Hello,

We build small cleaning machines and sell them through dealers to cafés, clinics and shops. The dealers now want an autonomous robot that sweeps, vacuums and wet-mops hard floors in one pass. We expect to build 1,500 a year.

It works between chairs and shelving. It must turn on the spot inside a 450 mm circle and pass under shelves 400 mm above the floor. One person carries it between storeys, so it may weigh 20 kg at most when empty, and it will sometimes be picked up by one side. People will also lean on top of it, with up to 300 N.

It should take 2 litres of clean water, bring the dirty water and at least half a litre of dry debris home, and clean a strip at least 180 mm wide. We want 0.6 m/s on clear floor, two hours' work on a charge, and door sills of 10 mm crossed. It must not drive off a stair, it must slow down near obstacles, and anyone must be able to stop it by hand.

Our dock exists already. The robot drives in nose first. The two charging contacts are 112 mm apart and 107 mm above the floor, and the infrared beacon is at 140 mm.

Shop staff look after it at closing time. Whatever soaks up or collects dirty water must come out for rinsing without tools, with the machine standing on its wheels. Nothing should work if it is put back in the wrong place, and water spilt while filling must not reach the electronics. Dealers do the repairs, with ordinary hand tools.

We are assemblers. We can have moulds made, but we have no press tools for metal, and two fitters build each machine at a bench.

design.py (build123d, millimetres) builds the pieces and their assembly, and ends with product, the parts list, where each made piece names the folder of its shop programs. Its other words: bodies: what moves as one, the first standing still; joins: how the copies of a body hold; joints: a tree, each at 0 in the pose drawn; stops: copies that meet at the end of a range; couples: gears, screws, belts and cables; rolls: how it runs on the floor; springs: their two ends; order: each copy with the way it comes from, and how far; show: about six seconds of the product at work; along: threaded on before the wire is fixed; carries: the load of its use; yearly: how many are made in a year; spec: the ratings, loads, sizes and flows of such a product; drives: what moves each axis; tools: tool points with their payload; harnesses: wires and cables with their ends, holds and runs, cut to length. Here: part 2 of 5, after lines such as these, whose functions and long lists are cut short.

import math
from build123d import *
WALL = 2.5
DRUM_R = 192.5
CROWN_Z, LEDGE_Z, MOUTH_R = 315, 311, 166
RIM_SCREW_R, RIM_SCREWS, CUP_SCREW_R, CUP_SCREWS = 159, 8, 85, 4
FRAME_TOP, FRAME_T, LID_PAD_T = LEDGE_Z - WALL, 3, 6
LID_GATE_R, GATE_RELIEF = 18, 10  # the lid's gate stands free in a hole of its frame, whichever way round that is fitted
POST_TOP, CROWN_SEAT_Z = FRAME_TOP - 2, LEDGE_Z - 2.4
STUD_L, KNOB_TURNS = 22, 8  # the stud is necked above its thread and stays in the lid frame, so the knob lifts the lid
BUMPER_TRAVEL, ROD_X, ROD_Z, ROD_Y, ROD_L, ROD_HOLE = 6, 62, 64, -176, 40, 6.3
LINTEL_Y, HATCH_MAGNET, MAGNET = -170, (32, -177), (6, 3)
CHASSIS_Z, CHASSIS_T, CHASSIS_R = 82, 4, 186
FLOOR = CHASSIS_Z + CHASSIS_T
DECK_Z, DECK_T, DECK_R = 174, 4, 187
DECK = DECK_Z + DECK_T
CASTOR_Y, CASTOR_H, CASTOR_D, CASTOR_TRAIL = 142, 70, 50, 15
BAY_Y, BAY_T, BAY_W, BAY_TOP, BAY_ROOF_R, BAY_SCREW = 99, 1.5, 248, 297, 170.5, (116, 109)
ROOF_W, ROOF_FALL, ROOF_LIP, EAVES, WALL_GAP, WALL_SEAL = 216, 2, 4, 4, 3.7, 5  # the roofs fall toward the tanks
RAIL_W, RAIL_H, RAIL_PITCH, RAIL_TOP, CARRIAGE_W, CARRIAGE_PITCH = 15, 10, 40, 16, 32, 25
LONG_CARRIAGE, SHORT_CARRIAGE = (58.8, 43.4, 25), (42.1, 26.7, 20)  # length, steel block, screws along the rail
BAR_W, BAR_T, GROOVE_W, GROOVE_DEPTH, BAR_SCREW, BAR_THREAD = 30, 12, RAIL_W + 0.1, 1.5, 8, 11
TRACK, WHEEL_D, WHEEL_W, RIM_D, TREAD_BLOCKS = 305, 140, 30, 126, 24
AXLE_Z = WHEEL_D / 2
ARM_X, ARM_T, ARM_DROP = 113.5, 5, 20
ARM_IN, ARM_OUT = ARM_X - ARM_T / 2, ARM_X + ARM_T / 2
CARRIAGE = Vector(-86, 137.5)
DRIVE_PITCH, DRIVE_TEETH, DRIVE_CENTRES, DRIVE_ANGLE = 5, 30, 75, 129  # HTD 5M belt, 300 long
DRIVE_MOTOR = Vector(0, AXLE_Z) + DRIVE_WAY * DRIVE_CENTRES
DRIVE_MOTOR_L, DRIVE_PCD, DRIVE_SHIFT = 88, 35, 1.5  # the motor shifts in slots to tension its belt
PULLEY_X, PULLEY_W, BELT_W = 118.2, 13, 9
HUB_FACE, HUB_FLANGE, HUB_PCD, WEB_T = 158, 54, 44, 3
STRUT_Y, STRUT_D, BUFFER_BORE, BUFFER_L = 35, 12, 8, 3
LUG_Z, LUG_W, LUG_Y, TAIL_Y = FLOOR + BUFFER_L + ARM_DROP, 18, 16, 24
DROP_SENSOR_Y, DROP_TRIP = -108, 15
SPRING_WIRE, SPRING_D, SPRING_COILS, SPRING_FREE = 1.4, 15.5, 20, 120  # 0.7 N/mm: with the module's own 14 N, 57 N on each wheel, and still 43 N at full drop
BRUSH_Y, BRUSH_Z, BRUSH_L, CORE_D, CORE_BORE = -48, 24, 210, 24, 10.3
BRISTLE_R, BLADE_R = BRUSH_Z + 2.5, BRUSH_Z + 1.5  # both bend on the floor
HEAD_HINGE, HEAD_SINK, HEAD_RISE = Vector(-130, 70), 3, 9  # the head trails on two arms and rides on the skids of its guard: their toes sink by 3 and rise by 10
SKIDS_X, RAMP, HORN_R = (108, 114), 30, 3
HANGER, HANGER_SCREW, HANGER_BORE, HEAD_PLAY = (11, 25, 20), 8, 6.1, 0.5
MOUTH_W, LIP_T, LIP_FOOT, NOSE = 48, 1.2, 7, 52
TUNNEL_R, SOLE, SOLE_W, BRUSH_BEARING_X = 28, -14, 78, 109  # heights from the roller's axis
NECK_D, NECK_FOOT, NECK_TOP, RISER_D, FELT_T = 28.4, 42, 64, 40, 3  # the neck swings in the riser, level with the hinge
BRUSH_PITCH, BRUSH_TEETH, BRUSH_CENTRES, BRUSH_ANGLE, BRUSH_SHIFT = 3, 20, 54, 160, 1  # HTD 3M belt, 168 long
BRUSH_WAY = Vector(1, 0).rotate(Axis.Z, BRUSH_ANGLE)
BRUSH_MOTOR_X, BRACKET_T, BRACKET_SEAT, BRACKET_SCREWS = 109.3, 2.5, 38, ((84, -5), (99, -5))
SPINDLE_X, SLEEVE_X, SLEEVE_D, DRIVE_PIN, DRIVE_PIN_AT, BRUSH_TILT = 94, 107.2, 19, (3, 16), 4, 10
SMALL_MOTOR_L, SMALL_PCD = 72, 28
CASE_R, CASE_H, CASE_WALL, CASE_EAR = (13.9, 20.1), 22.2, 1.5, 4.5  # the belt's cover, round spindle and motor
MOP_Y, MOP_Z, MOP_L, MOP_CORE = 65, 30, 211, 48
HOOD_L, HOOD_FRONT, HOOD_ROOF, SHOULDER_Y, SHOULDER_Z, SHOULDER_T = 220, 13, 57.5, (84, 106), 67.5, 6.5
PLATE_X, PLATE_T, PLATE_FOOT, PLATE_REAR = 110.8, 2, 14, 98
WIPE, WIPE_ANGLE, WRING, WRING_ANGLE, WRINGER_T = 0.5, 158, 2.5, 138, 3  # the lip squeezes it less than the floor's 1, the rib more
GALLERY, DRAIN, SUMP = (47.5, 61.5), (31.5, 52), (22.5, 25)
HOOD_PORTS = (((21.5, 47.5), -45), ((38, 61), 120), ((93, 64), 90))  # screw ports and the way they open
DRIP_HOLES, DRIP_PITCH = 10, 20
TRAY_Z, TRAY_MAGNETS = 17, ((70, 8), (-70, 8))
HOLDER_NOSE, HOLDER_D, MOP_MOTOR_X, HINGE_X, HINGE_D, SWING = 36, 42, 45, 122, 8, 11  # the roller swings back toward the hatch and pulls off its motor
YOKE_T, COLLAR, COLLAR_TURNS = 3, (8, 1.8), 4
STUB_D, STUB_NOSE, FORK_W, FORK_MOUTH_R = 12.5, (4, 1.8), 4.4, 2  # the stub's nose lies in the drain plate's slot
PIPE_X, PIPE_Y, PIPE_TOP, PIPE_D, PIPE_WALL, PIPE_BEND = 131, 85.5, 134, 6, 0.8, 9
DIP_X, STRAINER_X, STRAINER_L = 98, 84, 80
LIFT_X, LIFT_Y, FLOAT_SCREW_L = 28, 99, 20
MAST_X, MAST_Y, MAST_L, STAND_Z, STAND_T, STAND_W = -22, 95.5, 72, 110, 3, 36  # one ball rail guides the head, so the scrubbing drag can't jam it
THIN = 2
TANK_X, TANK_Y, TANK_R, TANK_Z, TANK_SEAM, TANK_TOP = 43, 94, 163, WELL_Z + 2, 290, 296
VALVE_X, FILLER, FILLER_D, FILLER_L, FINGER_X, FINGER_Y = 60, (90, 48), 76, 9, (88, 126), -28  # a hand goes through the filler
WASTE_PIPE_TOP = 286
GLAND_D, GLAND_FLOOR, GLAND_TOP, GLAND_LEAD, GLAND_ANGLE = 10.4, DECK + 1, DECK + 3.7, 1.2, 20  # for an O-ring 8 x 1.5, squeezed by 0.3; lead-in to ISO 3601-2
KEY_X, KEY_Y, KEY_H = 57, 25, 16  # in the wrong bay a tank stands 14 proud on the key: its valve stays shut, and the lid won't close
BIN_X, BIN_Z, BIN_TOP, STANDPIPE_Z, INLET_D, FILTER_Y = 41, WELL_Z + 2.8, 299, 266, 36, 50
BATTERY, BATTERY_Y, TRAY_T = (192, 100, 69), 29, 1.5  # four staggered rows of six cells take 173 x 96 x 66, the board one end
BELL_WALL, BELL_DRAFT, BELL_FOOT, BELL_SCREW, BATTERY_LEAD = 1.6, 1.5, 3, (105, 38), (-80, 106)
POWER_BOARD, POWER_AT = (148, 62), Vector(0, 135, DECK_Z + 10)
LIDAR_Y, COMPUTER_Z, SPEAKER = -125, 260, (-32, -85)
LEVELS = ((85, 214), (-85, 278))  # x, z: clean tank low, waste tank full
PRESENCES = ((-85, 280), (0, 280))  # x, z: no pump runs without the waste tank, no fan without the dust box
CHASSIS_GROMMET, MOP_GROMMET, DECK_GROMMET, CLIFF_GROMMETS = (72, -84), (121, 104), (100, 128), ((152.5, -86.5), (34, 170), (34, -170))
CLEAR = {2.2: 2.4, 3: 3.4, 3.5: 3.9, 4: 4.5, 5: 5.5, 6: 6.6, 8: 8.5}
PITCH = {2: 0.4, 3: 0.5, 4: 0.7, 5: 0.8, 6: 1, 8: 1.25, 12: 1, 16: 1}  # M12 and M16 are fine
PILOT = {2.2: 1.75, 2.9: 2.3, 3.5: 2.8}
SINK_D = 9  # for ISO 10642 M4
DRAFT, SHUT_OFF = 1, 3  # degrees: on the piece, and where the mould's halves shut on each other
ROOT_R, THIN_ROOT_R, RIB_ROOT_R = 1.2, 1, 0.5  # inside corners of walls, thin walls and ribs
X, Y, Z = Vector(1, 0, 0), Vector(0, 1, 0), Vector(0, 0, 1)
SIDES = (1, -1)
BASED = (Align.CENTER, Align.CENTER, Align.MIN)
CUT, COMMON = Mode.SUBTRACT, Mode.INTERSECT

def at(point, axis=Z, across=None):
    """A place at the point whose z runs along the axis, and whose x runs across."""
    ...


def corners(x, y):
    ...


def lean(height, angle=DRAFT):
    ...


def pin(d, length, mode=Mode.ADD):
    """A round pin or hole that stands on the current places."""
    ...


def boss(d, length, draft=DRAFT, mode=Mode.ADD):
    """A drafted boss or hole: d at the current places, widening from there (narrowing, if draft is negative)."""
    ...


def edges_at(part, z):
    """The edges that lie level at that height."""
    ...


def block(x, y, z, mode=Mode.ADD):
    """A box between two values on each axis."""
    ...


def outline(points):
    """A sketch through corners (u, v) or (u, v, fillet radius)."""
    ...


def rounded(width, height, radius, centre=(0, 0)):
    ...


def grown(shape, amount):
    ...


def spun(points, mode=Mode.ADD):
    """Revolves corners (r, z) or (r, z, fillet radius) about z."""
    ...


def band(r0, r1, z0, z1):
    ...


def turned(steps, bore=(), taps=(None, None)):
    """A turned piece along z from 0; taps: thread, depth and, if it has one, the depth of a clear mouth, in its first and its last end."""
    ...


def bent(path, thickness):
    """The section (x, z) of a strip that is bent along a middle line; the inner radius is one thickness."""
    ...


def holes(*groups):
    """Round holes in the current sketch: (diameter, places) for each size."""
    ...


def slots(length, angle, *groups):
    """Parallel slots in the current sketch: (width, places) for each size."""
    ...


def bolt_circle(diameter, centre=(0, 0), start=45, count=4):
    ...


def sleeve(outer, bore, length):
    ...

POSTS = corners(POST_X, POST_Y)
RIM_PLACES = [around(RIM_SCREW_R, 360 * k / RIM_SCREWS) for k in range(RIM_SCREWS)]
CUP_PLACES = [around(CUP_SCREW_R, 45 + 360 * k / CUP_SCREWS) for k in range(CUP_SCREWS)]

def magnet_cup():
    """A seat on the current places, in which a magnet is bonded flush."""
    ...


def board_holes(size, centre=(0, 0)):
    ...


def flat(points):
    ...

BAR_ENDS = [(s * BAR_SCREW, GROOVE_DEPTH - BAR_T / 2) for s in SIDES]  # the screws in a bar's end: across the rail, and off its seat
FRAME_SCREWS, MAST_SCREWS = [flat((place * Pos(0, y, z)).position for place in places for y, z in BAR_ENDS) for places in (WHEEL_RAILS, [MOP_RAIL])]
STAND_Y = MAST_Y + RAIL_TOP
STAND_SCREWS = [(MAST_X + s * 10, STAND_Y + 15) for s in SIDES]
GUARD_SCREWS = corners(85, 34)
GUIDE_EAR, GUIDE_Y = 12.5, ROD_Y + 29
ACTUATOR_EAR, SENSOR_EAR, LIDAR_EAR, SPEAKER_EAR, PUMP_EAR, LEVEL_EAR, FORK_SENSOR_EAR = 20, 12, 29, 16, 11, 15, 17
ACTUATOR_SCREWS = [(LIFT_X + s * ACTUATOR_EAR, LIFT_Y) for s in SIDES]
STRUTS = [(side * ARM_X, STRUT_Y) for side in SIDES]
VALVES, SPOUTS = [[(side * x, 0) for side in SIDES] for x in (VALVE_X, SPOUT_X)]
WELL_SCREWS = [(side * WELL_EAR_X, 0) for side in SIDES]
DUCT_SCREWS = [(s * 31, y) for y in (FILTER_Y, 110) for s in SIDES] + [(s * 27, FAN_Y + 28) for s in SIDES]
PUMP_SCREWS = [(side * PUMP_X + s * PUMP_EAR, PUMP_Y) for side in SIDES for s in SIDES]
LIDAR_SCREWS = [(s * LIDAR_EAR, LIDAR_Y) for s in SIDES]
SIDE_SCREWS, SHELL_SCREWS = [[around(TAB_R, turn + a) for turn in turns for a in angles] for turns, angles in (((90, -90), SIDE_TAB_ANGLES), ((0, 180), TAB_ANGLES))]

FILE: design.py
def make_deck():
    with BuildPart() as deck:
        with BuildSketch():
            Circle(DECK_R)
            holes((CLEAR[5], POSTS + [(0, 0)]), (RISER_D + 0.2, [(0, BRUSH_Y)]), (30, [(0, FILTER_Y)]), (24, corners(*DECK_GROMMET)),
                  (CLEAR[3], PUMP_SCREWS), (11, SPOUTS + STRUTS), (4.2, flat(board_holes(POWER_BOARD, POWER_AT))))
            holes((12, VALVES), (4, corners(*BAY_SCREW)), (3, WELL_SCREWS + DUCT_SCREWS + LIDAR_SCREWS + SHELL_SCREWS + SIDE_SCREWS))  # tapped
        extrude(amount=DECK_T)
        with Locations(*[(x, y, DECK_T) for x, y in FRAME_SCREWS]):
            CounterSinkHole(CLEAR[4] / 2, SINK_D / 2, DECK_T, 90)
    return deck.part


LOWER_POST = dict(steps=[(12, DECK_Z - FLOOR)], taps=((5, 12), (5, 12)))
UPPER_POST = dict(steps=[(5, 12), (10, POST_TOP - DECK)], taps=(None, (4, 10)))
CENTRE_POST = dict(steps=[(12, FRAME_TOP - FRAME_T - DECK)], taps=((5, 14), (6, 19, KNOB_TURNS * PITCH[6] + 0.3)))
SPRING_Z, STRUT_TOP = LUG_Z + ARM_T, DECK_Z - 1.6  # the spring stands between the lug and a washer under the deck
SPRING_POST = dict(steps=[(BUFFER_BORE + 0.2, SPRING_Z + BUFFER_L - FLOOR), (STRUT_D, STRUT_TOP - SPRING_Z - BUFFER_L)], taps=((4, 10), (6, 14)))
CASTOR_SPACER = dict(steps=[(32, CHASSIS_Z - CASTOR_H)], bore=[(CLEAR[8], CHASSIS_Z - CASTOR_H)])


def make_lower_post():
    return turned(**LOWER_POST)


def make_upper_post():
    return turned(**UPPER_POST)


def make_centre_post():
    return turned(**CENTRE_POST)


def make_spring_post():
    return turned(**SPRING_POST)


def make_castor_spacer():
    return turned(**CASTOR_SPACER)


def make_lid_frame():
    """It stiffens the lid and centres it in the crown."""
    with BuildPart() as frame:
        with BuildSketch(mode=Mode.PRIVATE) as windows:
            Circle(RIM_SCREW_R - 9)
            Circle(42, mode=CUT)
            for angle in (45, -45):
                Rectangle(2 * MOUTH_R, 22, rotation=angle, mode=CUT)
            fillet(windows.vertices().filter_by(lambda v: abs(v.Y) > 1), 8)
        with BuildSketch():
            Circle(MOUTH_R - 0.6)
            add(windows.sketch, mode=CUT)
            holes((6, [(0, 0)]), (3, RIM_PLACES), (6.4, CUP_PLACES))  # tapped M6, which keeps the knob captive; tapped M3; clinch nuts M5
            holes((GATE_RELIEF, bolt_circle(2 * LID_GATE_R, start=0)))
        extrude(amount=FRAME_T)
    return frame.part


ROOF = Pos(BAY_Y + BAY_T / 2, 0, BAY_TOP - BAY_T / 2) * Rot(0, -ROOF_FALL, 0)  # its middle plane, from the wall outward
BAY_PATH = [(BAY_SCREW[1] + 6, DECK + BAY_T / 2), (BAY_Y + BAY_T / 2, DECK + BAY_T / 2)] + [(p.X, p.Z) for p in (ROOF.position, (ROOF * Pos(BAY_ROOF_R - ROOF.position.X, 0)).position)]
COMPUTER_SCREWS = [(x, COMPUTER_Z + z) for x, z in corners(42, 25)]
LEVEL_SCREWS, PRESENCE_SCREWS = [[(x + s * LEVEL_EAR, z) for x, z in places for s in SIDES] for places in (LEVELS, PRESENCES)]


def bay_cover(openings, width=0):
    """Wall and roof that keep drips from the electronics; x runs outward. The roof is round, and square over so much width."""
    with BuildPart() as cover:
        extrude(bent(BAY_PATH, BAY_T), BAY_W / 2, both=True)
        block((0, DRUM_R), (-ROOF_W / 2, ROOF_W / 2), (DECK, DECK + WALL_GAP), CUT)
        with Locations(*[(BAY_SCREW[1], s * BAY_SCREW[0], DECK) for s in SIDES]):
            pin(CLEAR[4], BAY_T, CUT)
        with BuildSketch(ROOF * Pos(-ROOF.position.X, 0, -7)):
            Rectangle(2 * DRUM_R, 2 * DRUM_R)
            with BuildSketch(mode=CUT):
                Circle(BAY_ROOF_R - 0.1)
                if width:
                    RectangleRounded(2 * BAY_ROOF_R, width, EAVES)
                Rectangle(2 * DRUM_R, ROOF_W, mode=COMMON)
        extrude(amount=10, mode=CUT)
        with BuildSketch(Plane.YZ):
            for d, places in openings:
                with Locations(*places):
                    Circle(d / 2)
        extrude(amount=BAY_Y + BAY_T, mode=CUT)
    return cover.part


def make_front_bay_cover():
    return bay_cover([(CLEAR[3], COMPUTER_SCREWS + LEVEL_SCREWS), (19, LEVELS)])


def make_rear_bay_cover():
    return bay_cover([(d, [(-x, z) for x, z in places]) for d, places in ((CLEAR[3], PRESENCE_SCREWS), (19, PRESENCES))], POWER_BOARD[0] + 2 * EAVES)


def make_roof_lip():
    """A dam on the roof's high side, just outside the crown's mouth."""
    with BuildPart() as lip:
        add(sleeve(2 * BAY_ROOF_R - 0.4, 2 * (BAY_ROOF_R - ROOF_LIP), 3))
        block((0, DRUM_R), (-ROOF_W / 2, ROOF_W / 2), (0, 3), COMMON)
    return lip.part


def make_wall_seal():
    """It lies under a bay's wall, so that what runs off the roof stays outside."""
    with BuildPart() as seal:
        extrude(rounded(6, ROOF_W - 0.4, 0.5), WALL_SEAL)
    return seal.part


TRAY_PATH = [(s * (BATTERY[1] / 2 + 0.3 + TRAY_T / 2), z) for s, z in ((-1, 14), (-1, TRAY_T / 2), (1, TRAY_T / 2), (1, 14))]
BELL_H = TRAY_T + BATTERY[2] + 1.4


def make_battery_tray():
    with BuildPart() as tray:
        extrude(bent(TRAY_PATH, TRAY_T), BATTERY[0] / 2, both=True)
    return tray.part


def bell_room(wall):
    with BuildPart() as room:
        extrude(Pos(0, 0, BELL_H + wall) * rounded(BATTERY[0] + 1 + 2 * wall, BATTERY[1] + 1 + 2 * wall, THIN_ROOT_R + wall), -BELL_H - wall, taper=-BELL_DRAFT)
        fillet(room.edges().group_by(Axis.Z)[-1], BELL_WALL / 2 + wall)
    return room.part


def bell_notch():
    """The battery's lead leaves low in the rear wall."""
    x, top = BATTERY_LEAD[0], BATTERY_LEAD[1] + 5 - FLOOR
    with BuildPart() as notch:
        extrude(Plane.XZ * outline([(x - 7, 0), (x + 7, 0), (x + 6, top, 3), (x - 6, top, 3)]), BATTERY[1], dir=Y)
    return notch.part


def make_battery_cover():
    """A bell that holds the pack down and sheds what the couplings and hoses above it may drip, outside the tray's walls."""
    with BuildPart() as cover:
        add(bell_room(BELL_WALL))
        with BuildSketch():
            add([rounded(14, 16, 3, (math.copysign(abs(x) - 2, x), y)) for x, y in corners(*BELL_SCREW)])
            holes((CLEAR[4], corners(*BELL_SCREW)))
        extrude(amount=BELL_FOOT)
        add([bell_room(0), bell_notch()], mode=CUT)
    return cover.part


CHEEKS = (ROD_Y + 20, ROD_Y + ROD_L - 2)


def rod_ways():
    """A hole through the front cheek and a slot through the rear one, each reaching out from the guide's middle."""
    ways = []
    for side in (-1, 1):
        with BuildPart() as way:
            with BuildSketch(Plane((0, GUIDE_Y + side * 5, ROD_Z), X, side * Y)):
                Circle(ROD_HOLE / 2)
                if side > 0:
                    SlotOverall(ROD_HOLE + 2.2, ROD_HOLE)
            extrude(amount=ROD_L)
        ways.append(way.part)
    return ways


def make_bumper_guide():
    """Two cheeks carry the rod; the slot lets the bumper yaw, so that a glancing hit doesn't jam it."""
    base = CHASSIS_Z - 3
    with BuildPart() as guide:
        with BuildSketch(Plane.XY.offset(base)):
            add(rounded(36, 24, 4, (0, GUIDE_Y)))
            holes((CLEAR[4], [(s * GUIDE_EAR, GUIDE_Y) for s in SIDES]))
        extrude(amount=3)
        for y in CHEEKS:
            extrude(Pos(0, y, base) * rounded(14, 4 + 2 * lean(base - ROD_Z - 4, 0.6), 1), ROD_Z - 7 - base, taper=0.6)
        extrude(Pos(0, GUIDE_Y, base) * rounded(2.4, 16, 0.5), -10, taper=DRAFT)
        add(rod_ways(), mode=CUT)
    return guide.part


PUSH_WIRE, PUSH_D, PUSH_COILS, PUSH_FREE, PUSH_L = 0.7, 9, 6, 24, CHEEKS[0] - 2 - ROD_Y


def make_bumper_spring():
    return sleeve(PUSH_D, PUSH_D - 2 * PUSH_WIRE, PUSH_L)


# ---------------------------------------------------------------- wheel modules

DRIVE_SCREWS = bolt_circle(DRIVE_PCD, DRIVE_MOTOR, DRIVE_ANGLE + 180 / DRIVE_TEETH + 45)  # a key reaches them through the pulley, with the belt on


def rail_bar(length, ends):
    """The rail lies along x in a groove whose floor is z = 0, and is screwed on from behind; those ends are tapped."""
    with BuildPart() as bar:
        block((-length / 2, length / 2), (-BAR_W / 2, BAR_W / 2), (GROOVE_DEPTH - BAR_T, GROOVE_DEPTH))
        block((-length, length), (-GROOVE_W / 2, GROOVE_W / 2), (0, GROOVE_DEPTH), CUT)
        with Locations(*[at((s * RAIL_PITCH / 2, 0, GROOVE_DEPTH - BAR_T), -Z) for s in SIDES]):
            CounterSinkHole(CLEAR[4] / 2, SINK_D / 2, BAR_T, 90)
        core, depth = 4 - PITCH[4], BAR_THREAD + 3 * PITCH[4]
        with Locations(*[at((end * length / 2, y, z), -end * X) for end in ends for y, z in BAR_ENDS]):
            pin(4, BAR_THREAD, CUT)
            pin(core, depth, CUT)
            with Locations((0, 0, depth)):
                Cone(core / 2, 0, 0.3 * core, align=BASED, mode=CUT)
    return bar.part


def carriage_holes(size):
    return corners(size[2] / 2, CARRIAGE_PITCH / 2)


def make_wheel_frame():
    """It stands between chassis and deck."""
    return rail_bar(DECK_Z - FLOOR, SIDES)


def make_wheel_arm():
    """Flat: its x and y are the robot's y and z. Its front corner is a flag that breaks the drop sensor's beam; its tail has a slot for the spring's lug."""
    flag, tip, top = FLOOR + CHASSIS_Z - ROD_Z + DROP_TRIP, DROP_SENSOR_Y - 4, CARRIAGE.Y + 20
    with BuildPart() as arm:
        with BuildSketch():
            add(outline([(tip, flag, 1), (-76, flag - 2, 6), (-64, 102, 10), (-26, 102, 10), (-7, AXLE_Z - 12, 11), (12, AXLE_Z - 12, 11), (12, 86, 10), (TAIL_Y, 98, 6), (TAIL_Y, SPRING_Z + 8, 4),
                         (-24, top, 20), (-106, top, 6), (tip, flag + 8, 4)]))
            add(outline(band(LUG_Y, TAIL_Y + 1, LUG_Z, SPRING_Z + 0.2)), mode=CUT)
            holes((12, [(0, AXLE_Z)]), (CLEAR[3], [CARRIAGE + hole for hole in carriage_holes(LONG_CARRIAGE)]))
            slots(DRIVE_SHIFT, DRIVE_ANGLE, (25.2, [DRIVE_MOTOR]), (3.6, DRIVE_SCREWS))
        extrude(amount=ARM_T)
    return arm.part


def make_spring_lug():
    """It runs free round the spring's post, between two buffers."""
    with BuildPart() as lug:
        with BuildSketch():
            add(outline([(s * LUG_W / 2, y, r) for s, y, r in ((-1, LUG_Y - STRUT_Y, 2), (1, LUG_Y - STRUT_Y, 2), (1, LUG_W / 2, 8), (-1, LUG_W / 2, 8))]))
            holes((BUFFER_BORE + 1.5, [(0, 0)]))
        extrude(amount=ARM_T)
    return lug.part


AXLE = dict(steps=[(11.97, ARM_T - 0.3), (16, HUB_FACE - 16 - ARM_OUT), (11.98, 15.7)], taps=((6, 14), (6, 14)))  # seats two 6001 bearings
HUB_L = HUB_FACE - PULLEY_X
HUB = dict(steps=[(29.97, PULLEY_W), (36, HUB_L - PULLEY_W - 7), (HUB_FLANGE, 7)], bore=[(24, 4), (21, HUB_L - 20), (28.04, 16)])  # seal 16 x 24; 6001 bearings, bonded and shut in by the wheel


def make_stop_buffer():
    return sleeve(STRUT_D, BUFFER_BORE, BUFFER_L)


def make_axle():
    return turned(**AXLE)


def make_hub():
    with BuildPart() as hub:
        add(turned(**HUB))
        with Locations(*bolt_circle(HUB_PCD, (0, 0, HUB_L - 7))):
            pin(4, 7, CUT)
    return hub.part


WEB_Z = HUB_FACE - TRACK / 2  # from the wheel's middle


def make_wheel():
    half, rim, seat = WHEEL_W / 2, RIM_D / 2, HUB_FLANGE / 2 + 0.1
    with BuildPart() as wheel:
        spun([(11, WEB_Z), (seat, WEB_Z), (seat + 0.1, WEB_Z - 4), (seat + 2.4, WEB_Z - 4), (seat + 2.5, WEB_Z), (rim - 3.1, WEB_Z, 1.5), (rim - 2.8, -half), (rim - 0.27, -half),
              (rim, WEB_Z), (rim - 0.1, half), (rim - 2.8, half), (rim - 3, WEB_Z + WEB_T, 1.5), (11, WEB_Z + WEB_T)])
        with BuildPart(mode=Mode.PRIVATE) as rib:
            extrude(Plane.XZ * outline([(seat + 1, WEB_Z + 1), (seat + 1, WEB_Z - 3), (rim - 2, 4 - half), (rim - 2, WEB_Z + 1)]), 2, both=True)
            extrude(Plane.YZ * outline([(-0.75, -half), (0.75, -half), (1.05, WEB_Z + 1), (-1.05, WEB_Z + 1)]), rim, mode=COMMON)
        with PolarLocations(0, 8, 22.5):
            add(rib.part)
        with Locations(*bolt_circle(HUB_PCD, (0, 0, WEB_Z))):
            pin(CLEAR[4], WEB_T, CUT)
    return wheel.part


def make_tyre():
    """Stretched onto the rim, with staggered grooves from both sides."""
    half = WHEEL_W / 2
    with BuildPart() as tyre:
        spun([(RIM_D / 2 - 0.3, -half), (WHEEL_D / 2, -half, 4), (WHEEL_D / 2, half, 4), (RIM_D / 2 - 0.3, half)])
        for side in SIDES:
            with BuildSketch(Plane.XY.offset(2 * side)):
                with PolarLocations(WHEEL_D / 2, TREAD_BLOCKS, side * 90 / TREAD_BLOCKS):
                    Rectangle(5, 4)
            extrude(amount=side * half, mode=CUT)
    return tyre.part


def make_wheel_spring():
    return sleeve(SPRING_D, SPRING_D - 2 * SPRING_WIRE, STRUT_TOP - SPRING_Z)


# ---------------------------------------------------------------- sweeping head; built about the roller's axis


def vault(radius, x0, x1, draft=0.6, corner=0):
    """A round-topped, drafted room over the sole; its ends lean by the draft, its sides no less, and they meet with that corner radius."""
    flank = max(draft, DRAFT)
    with BuildPart() as room:
        with BuildSketch(Plane.YZ):
            with BuildLine():
                arch = CenterArc((0, 0), radius, flank, 180 - 2 * flank)
                foot = (arch @ 0).X + lean((arch @ 0).Y - SOLE, flank)
                Polyline(arch @ 1, (-foot, SOLE), (foot, SOLE), arch @ 0)
            make_face()
        extrude(amount=DRUM_R, both=True)
        low, high = lean(-SOLE, draft), lean(radius + 1, draft)
        extrude(Plane.XZ * outline([(x0 - low, SOLE), (x1 + low, SOLE), (x1 - high, radius + 1), (x0 + high, radius + 1)]), 2 * radius, both=True, mode=COMMON)
        if corner:
            faces = room.faces().sort_by(Axis.X)
            fillet(faces[0].edges() + faces[-1].edges() - edges_at(room, SOLE), corner)
    return room.part


def funnel(mouth, throat, mode=Mode.ADD):
    loft([Face(Wire([Edge.make_ellipse(*mouth, Plane.XY.offset(17))])), Face(Wire([Edge.make_circle(throat, Plane.XY.offset(NECK_FOOT))]))], mode=mode)


def shaft_windows():
    """The notches for the idle stub and the spindle's sleeve in the housing's ends."""
    return [vault(6, -BRUSH_BEARING_X - 7.5, -BRUSH_L / 2, SHUT_OFF), vault(SLEEVE_D / 2 + 0.1, BRUSH_L / 2, BRUSH_MOTOR_X + 0.3, SHUT_OFF)]


def make_brush_housing():
    """An arm is screwed to each end; the idle bearing sits in the left one."""
    inner, end = BRUSH_L / 2 + 1.5, BRUSH_BEARING_X + 7
    with BuildPart() as housing:
        add(vault(TUNNEL_R + WALL, -inner - WALL, inner + WALL, corner=ROOT_R + WALL))
        add(vault(8 + WALL, -end, 0))
        fillet(housing.edges(Select.NEW) - edges_at(housing, SOLE), ROOT_R)
        block((-DRUM_R, DRUM_R), (-NOSE, NOSE), (SOLE, SOLE + WALL))
        fillet(housing.edges(Select.NEW).filter_by_position(Axis.Z, SOLE + 1, SOLE + WALL + 1), ROOT_R)
        extrude(Pos(0, 0, SOLE) * outline([(x, s * SOLE_W / 2, 5) for x, s in ((-end - 0.5, -1), (BRUSH_MOTOR_X, -1), (BRUSH_MOTOR_X, 1), (-end - 0.5, 1))]), NECK_TOP, mode=COMMON)
        funnel((57, 21), NECK_D / 2)
        with Locations((0, 0, NECK_FOOT)):
            boss(NECK_D, NECK_TOP - NECK_FOOT, -0.55)
        fillet(edges_at(housing, NECK_FOOT), ROOT_R)
        with Locations(*[at((side * x, y, BRACKET_SEAT), -Z) for side in SIDES for x, y in BRACKET_SCREWS]):
            boss(8, 12)
            fillet(housing.edges(Select.NEW), THIN_ROOT_R)
            boss(PILOT[3.5] + 0.1, 8.3, -0.55, CUT)
        with Locations(*[(x, y, SOLE) for x, y in GUARD_SCREWS]):
            boss(8.6, 9, -DRAFT)
            boss(4.06, 7.5, -0.55, CUT)  # for an M3 heat-set insert
        add(vault(TUNNEL_R, -inner, inner, corner=ROOT_R), mode=CUT)
        funnel((52, 18.5), NECK_D / 2 - WALL, CUT)
        with Locations((0, 0, NECK_FOOT)):
            boss(NECK_D - 2 * WALL, NECK_TOP - NECK_FOOT, 0.55, CUT)
        add(shaft_windows(), mode=CUT)
        add(vault(8, -BRUSH_BEARING_X - 5.15, 0.15 - BRUSH_BEARING_X), mode=CUT)  # 688 bearing
    return housing.part


LIP_REBATE = ((-BRUSH_L / 2 - 0.4, BRUSH_L / 2 + 0.4), (0, MOUTH_W / 2 + LIP_FOOT + 0.3), (SOLE - 1, SOLE))
GUARD_TOP = [(-NOSE, SOLE + lean(NOSE - SOLE_W / 2 - 0.5, RAMP)), (-SOLE_W / 2 - 0.5, SOLE), (SOLE_W / 2, SOLE)]


def make_brush_guard():
    """Its nose and skids lift the head over a sill of 10; its saddle clamps the idle bearing, and the rebate behind its mouth the lip."""
    nose, knee, tail = [(y, z - WALL) for y, z in GUARD_TOP]
    run = lean(BRUSH_Z + knee[1], 90 - RAMP)
    with BuildPart() as guard:
        extrude(Plane.YZ * outline(GUARD_TOP + [tail, knee, nose]), BRUSH_BEARING_X + 7.5, both=True)
        with BuildPart():
            extrude(Plane.YZ * outline([knee, (knee[0] + run, -BRUSH_Z, 15), (tail[0] - run, -BRUSH_Z, 15), tail]), DRUM_R, both=True)
            skids = [outline([(x - 1.3, -BRUSH_Z), (x + 1.3, -BRUSH_Z), (x + 1.5, SOLE), (x - 1.5, SOLE)]) for x in SKIDS_X + tuple(-x for x in SKIDS_X)]
            extrude(Plane.XZ * (Sketch() + skids), NOSE, both=True, mode=COMMON)
        extrude(Pos(0, 0, SOLE) * rounded(BRUSH_L + 2, MOUTH_W, 1), -WALL, mode=CUT)
        block(*LIP_REBATE, CUT)
        with Locations(*[at((x, y, SOLE - WALL), -Z) for x, y in GUARD_SCREWS]):
            CounterSinkHole(CLEAR[3] / 2, 3.4, WALL, 90)
        extrude(Pos(-BRUSH_BEARING_X - 2.5, 0, SOLE) * rounded(3, 15.6, 0.8), 10, taper=DRAFT)
        Cylinder(8, 2 * DRUM_R, rotation=(0, 90, 0), mode=CUT)
    return guard.part


def lip_section():
    """It hangs behind the roller, keeps dirt from flying past, and folds over a sill."""
    edge, foot, tip = MOUTH_W / 2, SOLE - 1, 0.3 - BRUSH_Z
    return outline([(edge - LIP_T, tip), (edge, tip), (edge, foot), (edge + LIP_FOOT, foot), (edge + LIP_FOOT, foot + LIP_T), (edge - LIP_T, foot + LIP_T, 1)])


def make_guard_lip():
    with BuildPart() as lip:
        extrude(lip_section(), BRUSH_L / 2, both=True)
    return lip.part


STRIP_W, STRIP_ROOT = 3, 7


def brush_core_section():
    """Four slots for the strips; a bore with two keyways for the spindle and its cross pin."""
    with BuildSketch() as section:
        Circle(CORE_D / 2)
        with PolarLocations(STRIP_ROOT + 4, 4):
            RectangleRounded(8, STRIP_W + 0.1, 0.4, mode=CUT)
        Circle(CORE_BORE / 2, mode=CUT)
        RectangleRounded(DRIVE_PIN[1] + 2, DRIVE_PIN[0] + 0.4, 0.6, rotation=45, mode=CUT)
    return section.sketch


def make_brush_core():
    with BuildPart() as core:
        extrude(brush_core_section(), BRUSH_L / 2, both=True)
    return core.part


def blade_section():
    return outline([(STRIP_ROOT, -STRIP_W / 2, 0.5), (14, -STRIP_W / 2), (BLADE_R, -0.6), (BLADE_R, 0.6), (14, STRIP_W / 2), (STRIP_ROOT, STRIP_W / 2, 0.5)])


def make_brush_blade():
    with BuildPart() as blade:
        extrude(blade_section(), BRUSH_L / 2, both=True)
    return blade.part


def make_bristle_strip():
    with BuildPart() as strip:
        extrude(rounded(6, STRIP_W, 0.5, (STRIP_ROOT + 3, 0)), BRUSH_L / 2, both=True)
        with BuildSketch(Plane.YZ.offset(STRIP_ROOT + 6)):
            with GridLocations(1, 7, 1, BRUSH_L // 7):
                Rectangle(1.8, 6)
        extrude(amount=BRISTLE_R - STRIP_ROOT - 6)
    return strip.part


IDLE_STUB = dict(steps=[(CORE_BORE - 0.1, 16), (11.5, 1.5), (10, BRUSH_BEARING_X - BRUSH_L / 2 - 1.5), (7.97, 5)])  # bonded into the core and into a 688 bearing
SPINDLE = dict(steps=[(7, 8), (10, SLEEVE_X - SPINDLE_X - 8), (7.97, PULLEY_X + PULLEY_W - SLEEVE_X)])  # the roller tilts on its short collar and pulls off; the belt stays on
SPINDLE_SLEEVE = dict(steps=[(SLEEVE_D, BRUSH_MOTOR_X + BRACKET_T - SLEEVE_X), (22, SLEEVE_X + 10 - BRUSH_MOTOR_X - BRACKET_T)], bore=[(16.05, 10)])  # two 688 bearings, bonded


def make_idle_stub():
    return turned(**IDLE_STUB)


def make_spindle():
    with BuildPart() as spindle:
        add(turned(**SPINDLE))
        with Locations(at((-5, 0, DRIVE_PIN_AT), X)):
            pin(DRIVE_PIN[0], 10, CUT)
    return spindle.part


def make_spindle_sleeve():
    return turned(**SPINDLE_SLEEVE)


def make_head_hanger():
    """A plain bearing block under the chassis; its top lies on z = 0."""
    with BuildPart() as hanger:
        Box(*HANGER, align=(Align.CENTER, Align.CENTER, Align.MAX))
        with Locations((0, 0, HEAD_HINGE.Y - CHASSIS_Z)):
            Cylinder(HANGER_BORE / 2, HANGER[0], rotation=(0, 90, 0), mode=CUT)
        with Locations(*[(0, s * HANGER_SCREW, -HANGER[2]) for s in SIDES]):
            pin(CLEAR[3], HANGER[2], CUT)
    return hanger.part


BRACKET_TOP = BRACKET_SEAT + BRACKET_T
BRUSH_MOTOR_SCREWS = bolt_circle(SMALL_PCD, BRUSH_WAY * BRUSH_CENTRES, BRUSH_ANGLE)  # a key reaches them beside and between the belt's runs
CASE_SCREWS = [BRUSH_WAY * reach for reach in (-CASE_R[0] - CASE_EAR, BRUSH_CENTRES + CASE_R[1] + CASE_EAR)]
ARM_EYE = HEAD_HINGE - (BRUSH_Y, BRUSH_Z)
HORNS = [ARM_EYE + Vector(reach, CHASSIS_Z - HEAD_HINGE.Y - HORN_R).rotate(Axis.Z, turn) for reach, turn in ((-14, HEAD_SINK), (16, -HEAD_RISE))]  # they meet the chassis


def arm_path(side):
    web, tongue = BRUSH_MOTOR_X + BRACKET_T / 2, BRACKET_TOP - BRACKET_T / 2
    return [(side * (BRACKET_SCREWS[0][0] - 6), tongue), (side * web, tongue), (side * web, SOLE)]


def case_plan(inset=0):
    """Round both pulleys of the brush."""
    small, large = [r - inset for r in CASE_R]
    flare = 90 + math.degrees(math.asin((large - small) / BRUSH_CENTRES))
    over, under, motor = BRUSH_WAY.rotate(Axis.Z, -flare), BRUSH_WAY.rotate(Axis.Z, flare), BRUSH_WAY * BRUSH_CENTRES
    with BuildSketch() as plan:
        with BuildLine():
            ThreePointArc(under * small, -BRUSH_WAY * small, over * small)
            Line(over * small, motor + over * large)
            ThreePointArc(motor + over * large, motor + BRUSH_WAY * large, motor + under * large)
            Line(motor + under * large, under * small)
        make_face()
    return plan.sketch


def case_ears(d):
    with BuildSketch() as strip:
        with Locations((CASE_SCREWS[0] + CASE_SCREWS[1]) / 2):
            SlotCenterToCenter((CASE_SCREWS[1] - CASE_SCREWS[0]).length, 2 * CASE_EAR, rotation=BRUSH_ANGLE)
        holes((d, CASE_SCREWS))
    return strip.sketch


def head_arm(side, foot, openings):
    """A trailing arm: from its foot at the roller's axis, a tongue is bent over the housing and a limb reaches forward to the hinge."""
    y, root = BRACKET_SCREWS[0][1], BRACKET_SEAT - BRACKET_T
    with BuildPart() as arm:
        extrude(Pos(0, y) * bent(arm_path(side), BRACKET_T), 8, both=True)
        block((-DRUM_R, DRUM_R), (-NOSE, NOSE), (SOLE, root), CUT)
        with BuildSketch(Plane.YZ.offset(side * BRUSH_MOTOR_X)):
            add(grown(outline(flat(HORNS) + [(-28, 19), (-20, 0), (-88, 40)]), HORN_R))
            add([outline([(y + 8, root), (y + 8, 0), (-28, 0), (-28, 22), (y - 8, 22, 4), (y - 8, root)]), foot])
            add(openings, mode=CUT)
            holes((5.1, [ARM_EYE]))
        extrude(amount=side * BRACKET_T)
        with Locations(*[(side * x, y, BRACKET_SEAT) for x, y in BRACKET_SCREWS]):
            pin(CLEAR[3.5], BRACKET_T, CUT)
    return arm.part


def make_brush_motor_bracket():
    """The right arm; it is also the back of the belt's case."""
    with BuildSketch() as openings:
        Circle(SLEEVE_D / 2 + 0.05)
        with Locations(*CASE_SCREWS):
            Circle(1.5)  # tapped
        for width, places in ((19.2, [BRUSH_WAY * BRUSH_CENTRES]), (CLEAR[3], BRUSH_MOTOR_SCREWS)):  # they tension the belt
            with Locations(*places):
                SlotCenterToCenter(BRUSH_SHIFT, width, rotation=BRUSH_ANGLE)
    return head_arm(1, case_plan() + case_ears(3), openings.sketch)


def make_brush_arm():
    """The left arm; its fork straddles the idle bearing's boss, clear of its rounded root."""
    with BuildSketch() as fork:
        with Locations((0, SOLE / 2)):
            SlotCenterToCenter(-SOLE, 17.4 + 2 * WALL, rotation=90)
    return head_arm(-1, outline([(-28, 4), (-20, -6, 3), (17, -6, 2), (17, 11, 6), (3, 22), (-28, 22)]), fork.sketch)


def case_room(inset):
    with BuildPart() as room:
        extrude(case_plan(inset), CASE_H - inset, dir=Z, taper=DRAFT)
        fillet(room.edges().group_by(Axis.Z)[-1], 2 - inset)
    return room.part


def make_belt_cover():
    """Its rim lies on the bracket all round, and shuts hair and grit out of the belt."""
    with BuildPart() as cover:
        add(case_room(0))
        extrude(case_ears(CLEAR[3]), WALL)
        add(case_room(CASE_WALL), mode=CUT)
    return cover.part


def make_riser():
    return sleeve(RISER_D, RISER_D - 3, DECK - CHASSIS_Z)


def make_neck_seal():
    return sleeve(RISER_D + 10, NECK_D - 1.4, FELT_T)


# ---------------------------------------------------------------- wet head

DRIPS = [((k - (DRIP_HOLES - 1) / 2) * DRIP_PITCH, GALLERY[0], HOOD_ROOF) for k in range(DRIP_HOLES)]
MOP_AT = (MOP_Y, MOP_Z)
TRAY_TOP, TRAY_EDGE = TRAY_Z + WALL, TRAY_MAGNETS[0][1] - 5
WIPER_TIP, WRINGER = [Vector(MOP_AT) + Vector(r, 0).rotate(Axis.Z, angle) for r, angle in ((MOP_Z - WIPE, WIPE_ANGLE), (MOP_Z - WRING + WRINGER_T / 2, WRING_ANGLE))]


def hood_room(wall=0):
    """The room for roller and tray, open below and behind, grown by a wall."""
    radius, front, roof = MOP_Z + 2 + wall, HOOD_FRONT - wall, HOOD_ROOF + wall
    with BuildSketch() as room:
        with BuildLine():
            arch = CenterArc(MOP_AT, radius, 90, 90 - math.degrees(math.asin((roof - MOP_Z) / radius)))
            Polyline(arch @ 1, (28.5 - 0.4 * wall, roof), (front, 42 + 0.4 * wall), (front, TRAY_TOP), (SHOULDER_Y[0], TRAY_TOP), (SHOULDER_Y[0], MOP_Z + radius), arch @ 0)
        make_face()
        fillet(room.vertices().filter_by(lambda v: v.X < 30 and v.Y > MOP_Z), 4 + wall)
    return room.sketch

def hood_section():
    """Roof over roller and tray, with the wringer's rib, the drip gallery behind it, a foot for the tray, a shoulder for mast and lift, and three screw ports."""
    with BuildSketch() as section:
        add(hood_room(THIN))
        add(outline([(TRAY_EDGE, TRAY_TOP, 0.5), (HOOD_FRONT, TRAY_TOP), (HOOD_FRONT, TRAY_TOP + MAGNET[1]), (TRAY_EDGE, TRAY_TOP + MAGNET[1], 0.5)]))
        with Locations(GALLERY):
            Circle(4.5)
        add(hood_room(), mode=CUT)
        fillet(section.vertices().sort_by_distance((HOOD_FRONT, TRAY_TOP, 0))[0], ROOT_R)  # clears the root of the tray's flange
        add(rounded(SHOULDER_Y[1] - SHOULDER_Y[0], SHOULDER_T, 0.8, (sum(SHOULDER_Y) / 2, SHOULDER_Z - SHOULDER_T / 2)))
        with Locations(WRINGER):
            Circle(WRINGER_T / 2)
            Rectangle(WRINGER_T, HOOD_ROOF - WRINGER.Y, align=(Align.CENTER, Align.MIN))
        with Locations(*[place for place, way in HOOD_PORTS if place[0] < SHOULDER_Y[0]]):
            Circle(3.4)
        holes((5, [GALLERY]), (PILOT[3.5], [place for place, way in HOOD_PORTS]))
        with Locations(*[Location(place, way) for place, way in HOOD_PORTS]):
            Rectangle(4.5, 1.4, align=(Align.MIN, Align.CENTER), mode=CUT)
    return section.sketch


def make_hood():
    with BuildPart() as hood:
        extrude(Plane.YZ * hood_section(), HOOD_L / 2, both=True)
        with Locations(*DRIPS):
            pin(1, 4, CUT)
        with Locations(at((LIFT_X, LIFT_Y, SHOULDER_Z), -Z)):
            pin(5, SHOULDER_T, CUT)
        with Locations(*[at((x, y, SHOULDER_Z), -Z) for x, y in ACTUATOR_SCREWS]):  # room for the tips of the actuator's screws
            pin(7, SHOULDER_T, CUT)
        with Locations(*[at((x, y, SHOULDER_Z - SHOULDER_T), -Z) for x, y in MAST_SCREWS]):
            CounterSinkHole(CLEAR[4] / 2, SINK_D / 2, SHOULDER_T, 90)
        with Locations(*[(x, y, TRAY_TOP) for x, y in TRAY_MAGNETS]):
            pin(MAGNET[0] + 0.1, MAGNET[1], CUT)
    return hood.part


WIPER_BACK = [(31.6, TRAY_Z), (33, 36.5), (WIPER_TIP.X, WIPER_TIP.Y)]


def make_wiper_tray():
    """Its lip skims off the water that runs down from the wringer, and it keeps the hair and grit; it pulls off its magnets to be rinsed."""
    rim, front, half = 38, HOOD_FRONT + 0.1, HOOD_L / 2 - 0.5
    body = [(TRAY_EDGE, TRAY_Z), *WIPER_BACK, (WIPER_TIP.X - 0.1, WIPER_TIP.Y + 1), (30.6, rim), (front + 0.3, rim), (front, TRAY_TOP, ROOT_R), (TRAY_EDGE + 0.1, TRAY_TOP)]
    trough = [(front + 2.9, TRAY_TOP, 1.5), (29.3, TRAY_TOP, 1.5), (30.6, rim), (front + 2.6, rim)]
    with BuildPart() as tray:
        for section, low, high, mode in ((body, half, half - 0.5, Mode.ADD), (trough, half - 3, half - 2.5, CUT)):
            with BuildPart(mode=mode) as form:
                extrude(Plane.YZ * outline(section), half, both=True)
                extrude(Plane.XZ * outline([(-low, TRAY_Z), (low, TRAY_Z), (high, 45), (-high, 45)]), MOP_Y, both=True, mode=COMMON)
                if mode == CUT:
                    faces = form.faces().sort_by(Axis.X)
                    fillet(faces[0].edges() + faces[-1].edges() - edges_at(form, rim), THIN_ROOT_R)
        with Locations(*[at((x, y, TRAY_TOP), -Z) for x, y in TRAY_MAGNETS]):
            magnet_cup()
    return tray.part


def end_outline(lower):
    """The hood's end, closed by those corners from the front to the rear."""
    front = HOOD_FRONT + 0.5
    with BuildSketch() as end:
        add(outline([(PLATE_REAR, SHOULDER_Z, 4), (32, SHOULDER_Z, 6), (front, 49, 4), (front, *lower[0]), *lower[1:]]))
        holes((CLEAR[3.5], [place for place, way in HOOD_PORTS]))
    return end.sketch


HOLDER_SWEEP = HOLDER_D / 2 / math.cos(math.radians(SWING)) + lean(HINGE_X - PLATE_X, SWING)


def make_feed_plate():
    """The rear flank of its slot ends the holder's swing."""
    front = HOLDER_D / 2 + 0.5
    with BuildPart() as plate:
        with BuildSketch():
            add(end_outline([(PLATE_FOOT, 4), (PLATE_REAR, PLATE_FOOT, 4)]))
            slots(2 * MOP_Z, 90, (front + HOLDER_SWEEP, [(MOP_Y + (HOLDER_SWEEP - front) / 2, 0)]))
            holes((PIPE_D + 0.1, [GALLERY]))
        extrude(amount=PLATE_T)
    return plate.part


def make_drain_plate():
    """The thumb screw's collar locks in its keyhole; slack, the screw leaves by the slot, which takes the stub's nose before or behind it.
    The drain pipe is laid into its notch; below it, a finger reaches the tray."""
    with BuildPart() as plate:
        with BuildSketch() as sheet:
            add(end_outline([(43, 2), (42, 43, 6), (54, MOP_Z - 11, 6), (MOP_Y + 11, MOP_Z - 11, 4), (MOP_Y + 11, 56, 6), (PLATE_REAR, 60, 3)]))
            holes((COLLAR[0] + 0.1, [MOP_AT]))
            slots(20, 0, (FORK_W, [(MOP_Y - STUB_D / 2 + 10, MOP_Z)]))
            fillet(sheet.vertices().sort_by_distance((MOP_Y + 11, MOP_Z, 0))[:2], FORK_MOUTH_R)
            slots(10, 90, (PIPE_D + 0.1, [(DRAIN[0], DRAIN[1] - 5)]))
        extrude(amount=PLATE_T)
    return plate.part


def make_hood_gasket():
    """It seals the gallery's ends."""
    with BuildPart() as gasket:
        with BuildSketch():
            add(end_outline([(43, 2), (25.5, 43, 2), (28.5, 56, 2), (MOP_Y + 11, 56), (PLATE_REAR, 60, 3)]))
            holes((5, [GALLERY]))
        extrude(amount=1)
    return gasket.part


YOKE_W, YOKE_L, YOKE_Z = HOLDER_D + 6 + 2 * YOKE_T, HINGE_X + HINGE_D - PLATE_X - PLATE_T, HOLDER_D / 2 + 0.3
YOKE_PATH = [(s * (YOKE_W - YOKE_T) / 2, z) for s, z in ((-1, -8), (-1, YOKE_Z + YOKE_T / 2), (1, YOKE_Z + YOKE_T / 2), (1, -8))]


def make_holder_yoke():
    """Welded to the feed plate; the holder's pin hangs from its back."""
    with BuildPart() as yoke:
        extrude(Pos(0, PLATE_X + PLATE_T - HINGE_X) * bent(YOKE_PATH, YOKE_T), YOKE_L, dir=Y)
        pin(CLEAR[4], HOLDER_D, CUT)
    return yoke.part


def make_mop_mast():
    """It carries the wet head's rail up through the chassis."""
    return rail_bar(MAST_L, (-1,))


STAND_PATH = [(STAND_Y + 21, FLOOR + STAND_T / 2), (STAND_Y + STAND_T / 2, FLOOR + STAND_T / 2), (STAND_Y + STAND_T / 2, STAND_Z + 16)]


def make_carriage_stand():
    """Its x is the robot's y. Its screws are tightened with the roller lying on a flat plate."""
    with BuildPart() as stand:
        extrude(bent(STAND_PATH, STAND_T), STAND_W / 2, both=True)
        with Locations(*[(y, x - MAST_X, FLOOR) for x, y in STAND_SCREWS]):
            pin(CLEAR[4], STAND_T, CUT)
        with Locations(*[at((STAND_Y, y, STAND_Z + z), X) for z, y in carriage_holes(SHORT_CARRIAGE)]):
            pin(CLEAR[3], STAND_T, CUT)
    return stand.part


FEED_PATH = [(PLATE_X, *GALLERY), (PIPE_X, *GALLERY), (PIPE_X, PIPE_Y, GALLERY[1]), (PIPE_X, PIPE_Y, PIPE_TOP)]
DRAIN_PATH = [(6 - STRAINER_X, *SUMP), (-DIP_X, *SUMP), (-DIP_X, *DRAIN), (-PIPE_X, *DRAIN), (-PIPE_X, PIPE_Y, GALLERY[1]), (-PIPE_X, PIPE_Y, PIPE_TOP)]


def pipe(points):
    with BuildPart() as tube:
        with BuildLine() as path:
            FilletPolyline(*points, radius=PIPE_BEND)
        with BuildSketch(Plane(points[0], z_dir=Vector(points[1]) - points[0])):
            Circle(PIPE_D / 2)
            Circle(PIPE_D / 2 - PIPE_WALL, mode=CUT)
        sweep(path=path.wire())
    return tube.part


def make_feed_pipe():
    return pipe(FEED_PATH)


def make_drain_pipe():
    return pipe(DRAIN_PATH)


HOLDER_L, HOLDER_FLOOR = HINGE_X + 7 - HOLDER_NOSE, MOP_MOTOR_X - HOLDER_NOSE
WEAR_X, WEAR_W, WEAR_T, WEAR_D = 89, 15, 1.5, MOP_CORE - 4.3  # the roller's open end runs on a wear ring in a groove of the holder
WEAR_SEAT, WEAR_PLAY = WEAR_D - 2 * WEAR_T, 0.2
HOLDER = dict(steps=[(HOLDER_D, WEAR_X - HOLDER_NOSE), (WEAR_SEAT, WEAR_W), (HOLDER_D, HOLDER_NOSE + HOLDER_L - WEAR_X - WEAR_W)],
              bore=[(16, HOLDER_FLOOR - 3), (19.1, 3), (37, HOLDER_L - HOLDER_FLOOR)])  # seal 8 x 16
HOLDER_PIN = dict(steps=[(HINGE_D - 0.05, HOLDER_D + 0.3), (12, 1.5)], taps=((4, 10), None))  # the holder rests on its head
ROLLER_CAP = dict(steps=[(MOP_CORE, 2), (MOP_CORE - 4.1, 10)], bore=[(22.04, 7), (18, 5)])  # 608 bearing, bonded
ROLLER_STUB = dict(steps=[(STUB_D, STUB_NOSE[1] + PLATE_X - MOP_L / 2 - 3), (10.5, 1), (7.97, 13)], taps=((4, 11), None))  # bonded into a 608 bearing
WEB_X, WEB_L = HOLDER_NOSE - 16, 13


def make_motor_holder():
    with BuildPart() as holder:
        add(turned(**HOLDER))
        with Locations(*bolt_circle(SMALL_PCD)):
            pin(CLEAR[3], HOLDER_FLOOR, CUT)
        with Locations(at((-HOLDER_D / 2, 0, HINGE_X - HOLDER_NOSE), X)):
            pin(HINGE_D, HOLDER_D, CUT)
    return holder.part


def make_wear_ring():
    """It is split, and springs into its groove; its chamfers lead it over the holder and into the roller."""
    with BuildPart() as ring:
        add(sleeve(WEAR_D, WEAR_SEAT, WEAR_W - WEAR_PLAY))
        chamfer(ring.edges().filter_by(GeomType.CIRCLE).group_by(SortBy.RADIUS)[0], 0.3)
        chamfer(ring.edges().filter_by(GeomType.CIRCLE).group_by(SortBy.RADIUS)[-1], 0.9)
        with Locations((WEAR_SEAT / 2, 0)):
            Box(4 * WEAR_T, 2, WEAR_W, align=BASED, mode=CUT)
    return ring.part


def make_holder_pin():
    return turned(**HOLDER_PIN)


def make_roller_core():
    return sleeve(MOP_CORE, MOP_CORE - 4, MOP_L)


def make_roller_sleeve():
    return sleeve(2 * MOP_Z, MOP_CORE, MOP_L)


def make_roller_web():
    """Bonded into the core; its bore has the flat of the motor's shaft."""
    rim = MOP_CORE / 2 - 2.03
    with BuildPart() as web:
        spun([(0, 0), (rim, 0), (rim - 0.15, WEB_L), (rim - 2.3, WEB_L), (rim - 2.5, WALL, ROOT_R), (6.7, WALL, ROOT_R), (6.5, WEB_L), (0, WEB_L)])
        extrude(Sketch() + [Rot(0, 0, angle) * rounded(15, 1.9, 0.4, (13.2, 0)) for angle in range(30, 360, 60)], WEB_L - 3, taper=DRAFT)
        fillet(web.edges(Select.NEW), RIB_ROOT_R)
        with BuildSketch():
            Circle(4.08)
            with Locations((4.08, 0)):
                Rectangle(2, 8, mode=CUT)
        extrude(amount=WEB_L, taper=-0.55, mode=CUT)
    return web.part


def make_roller_cap():
    return turned(**ROLLER_CAP)


def make_roller_stub():
    """The half-round nose on its rim keeps it from turning with the thumb screw."""
    with BuildPart() as stub:
        add(turned(**ROLLER_STUB))
        with BuildSketch():
            Circle(STUB_D)
            holes((STUB_NOSE[0], [(STUB_D / 2, 0)]))
        extrude(amount=STUB_NOSE[1], mode=CUT)
    return stub.part


# ---------------------------------------------------------------- tanks and dust box


def tank_plan(inset=0):
    with BuildSketch() as plan:
        add(Rot(0, 0, 180) * Face(Wire.make_circle(TANK_R - inset)))
        with Locations((TANK_X + inset, 0)):
            Rectangle(TANK_R, 2 * (TANK_Y - inset), align=(Align.MIN, Align.CENTER), mode=COMMON)
        fillet(plan.vertices(), 12 - inset)
    return Pos(0, 0, TANK_SEAM) * plan.sketch


def tank_room(inset, key_y):
    with BuildPart() as room:
        extrude(tank_plan(inset), TANK_Z + inset - TANK_SEAM, taper=DRAFT)
        fillet(room.edges().group_by(Axis.Z)[0], 5 - inset)
        extrude(Pos(KEY_X - 10, key_y, TANK_Z) * rounded(24 + 2 * inset, 6 + 2 * inset, 2 + inset), KEY_H + inset, taper=DRAFT, mode=CUT)
    return room.part


def tank(key_y):
    """It holds 2 litres; a groove in its foot takes the key of its own bay."""
    with BuildPart() as vessel:
        add(tank_room(0, key_y))
        add(tank_room(THIN, key_y), mode=CUT)
        with Locations((VALVE_X, 0, TANK_Z)):
            boss(18, 8, -DRAFT)
            pin(14, 8, CUT)
    return vessel.part


def make_tank():
    return tank(KEY_Y)


def make_waste_tank():
    return tank(-KEY_Y)


def make_waste_pipe():
    """It stands over the waste tank's valve and ends above the full mark: nothing runs back, and no air bubbles through the suds."""
    return sleeve(21, 18, WASTE_PIPE_TOP - TANK_Z - THIN)


def finger_wells(wall=0):
    with BuildPart() as wells:
        for x in FINGER_X:
            extrude(Pos(x, FINGER_Y, TANK_TOP) * rounded(22 + 2 * wall, 56 + 2 * wall, 8 + wall), -16 - wall, taper=2)
    return wells.part


def filler_notch():
    """The tank pours empty through this gap in the filler's neck."""
    with BuildPart() as notch:
        extrude(Pos(*FILLER, TANK_TOP) * (Plane.XZ * outline([(-7, -THIN), (7, -THIN), (8, -FILLER_L), (-8, -FILLER_L)])), FILLER_D / 2 + THIN + 0.5, dir=Y)
    return notch.part


def make_tank_top():
    with BuildPart() as top:
        extrude(tank_plan(), TANK_TOP - TANK_SEAM, taper=DRAFT)
        fillet(top.edges().group_by(Axis.Z)[-1], 2.5)
        extrude(tank_plan(THIN), TANK_TOP - TANK_SEAM - THIN, taper=DRAFT, mode=CUT)
        add(finger_wells(THIN))
        add(finger_wells(), mode=CUT)
        with Locations(at((*FILLER, TANK_TOP), -Z)):
            boss(FILLER_D + 2 * THIN, FILLER_L, -DRAFT)
            boss(FILLER_D, FILLER_L, -DRAFT, CUT)
        add(filler_notch(), mode=CUT)
    return top.part


def make_tank_cap():
    """A vented bung with a pull tab; its bead snaps under the filler's neck."""
    r, end = FILLER_D / 2 + 0.3, -FILLER_L - 3
    with BuildPart() as cap:
        spun([(1.5, 0), (r - 2.2, 0), (r - 2.2, end), (r - 1, end), (r + 0.3, -FILLER_L - 0.6), (r - 0.15, -FILLER_L), (r, 0), (r + 3, 0), (r + 3, THIN, 1), (1.5, THIN)])
        extrude(Pos(0, 12 - r, THIN) * rounded(26, THIN, 0.8), 6, taper=DRAFT)
    return cap.part


def well_plan(inset, z):
    with BuildSketch(Plane.XY.offset(z)) as plan:
        add(Rot(0, 0, 90) * Face(Wire.make_circle(TANK_R + 0.8 - inset)))
        Rectangle(2 * DRUM_R, 2 * (TANK_Y + 0.8 - inset), mode=COMMON)
        fillet(plan.vertices(), 12 - inset)
    return plan.sketch


def gland():
    """The room for a spigot and its O-ring. The greased ring is pushed down the rounded lead-in onto the floor; the water presses it the same way, and the tank's valve covers it."""
    bore, mouth = GLAND_D / 2, GLAND_D / 2 + lean(GLAND_LEAD, GLAND_ANGLE)
    with BuildPart() as room:
        spun([(0, DECK), (4.2, DECK), (4.2, GLAND_FLOOR), (bore, GLAND_FLOOR, 0.2), (bore, GLAND_TOP - GLAND_LEAD, 0.5), (mouth, GLAND_TOP, 0.2), (mouth + 0.5, GLAND_TOP), (mouth + 0.5, TANK_Z), (0, TANK_Z)])
    return room.part
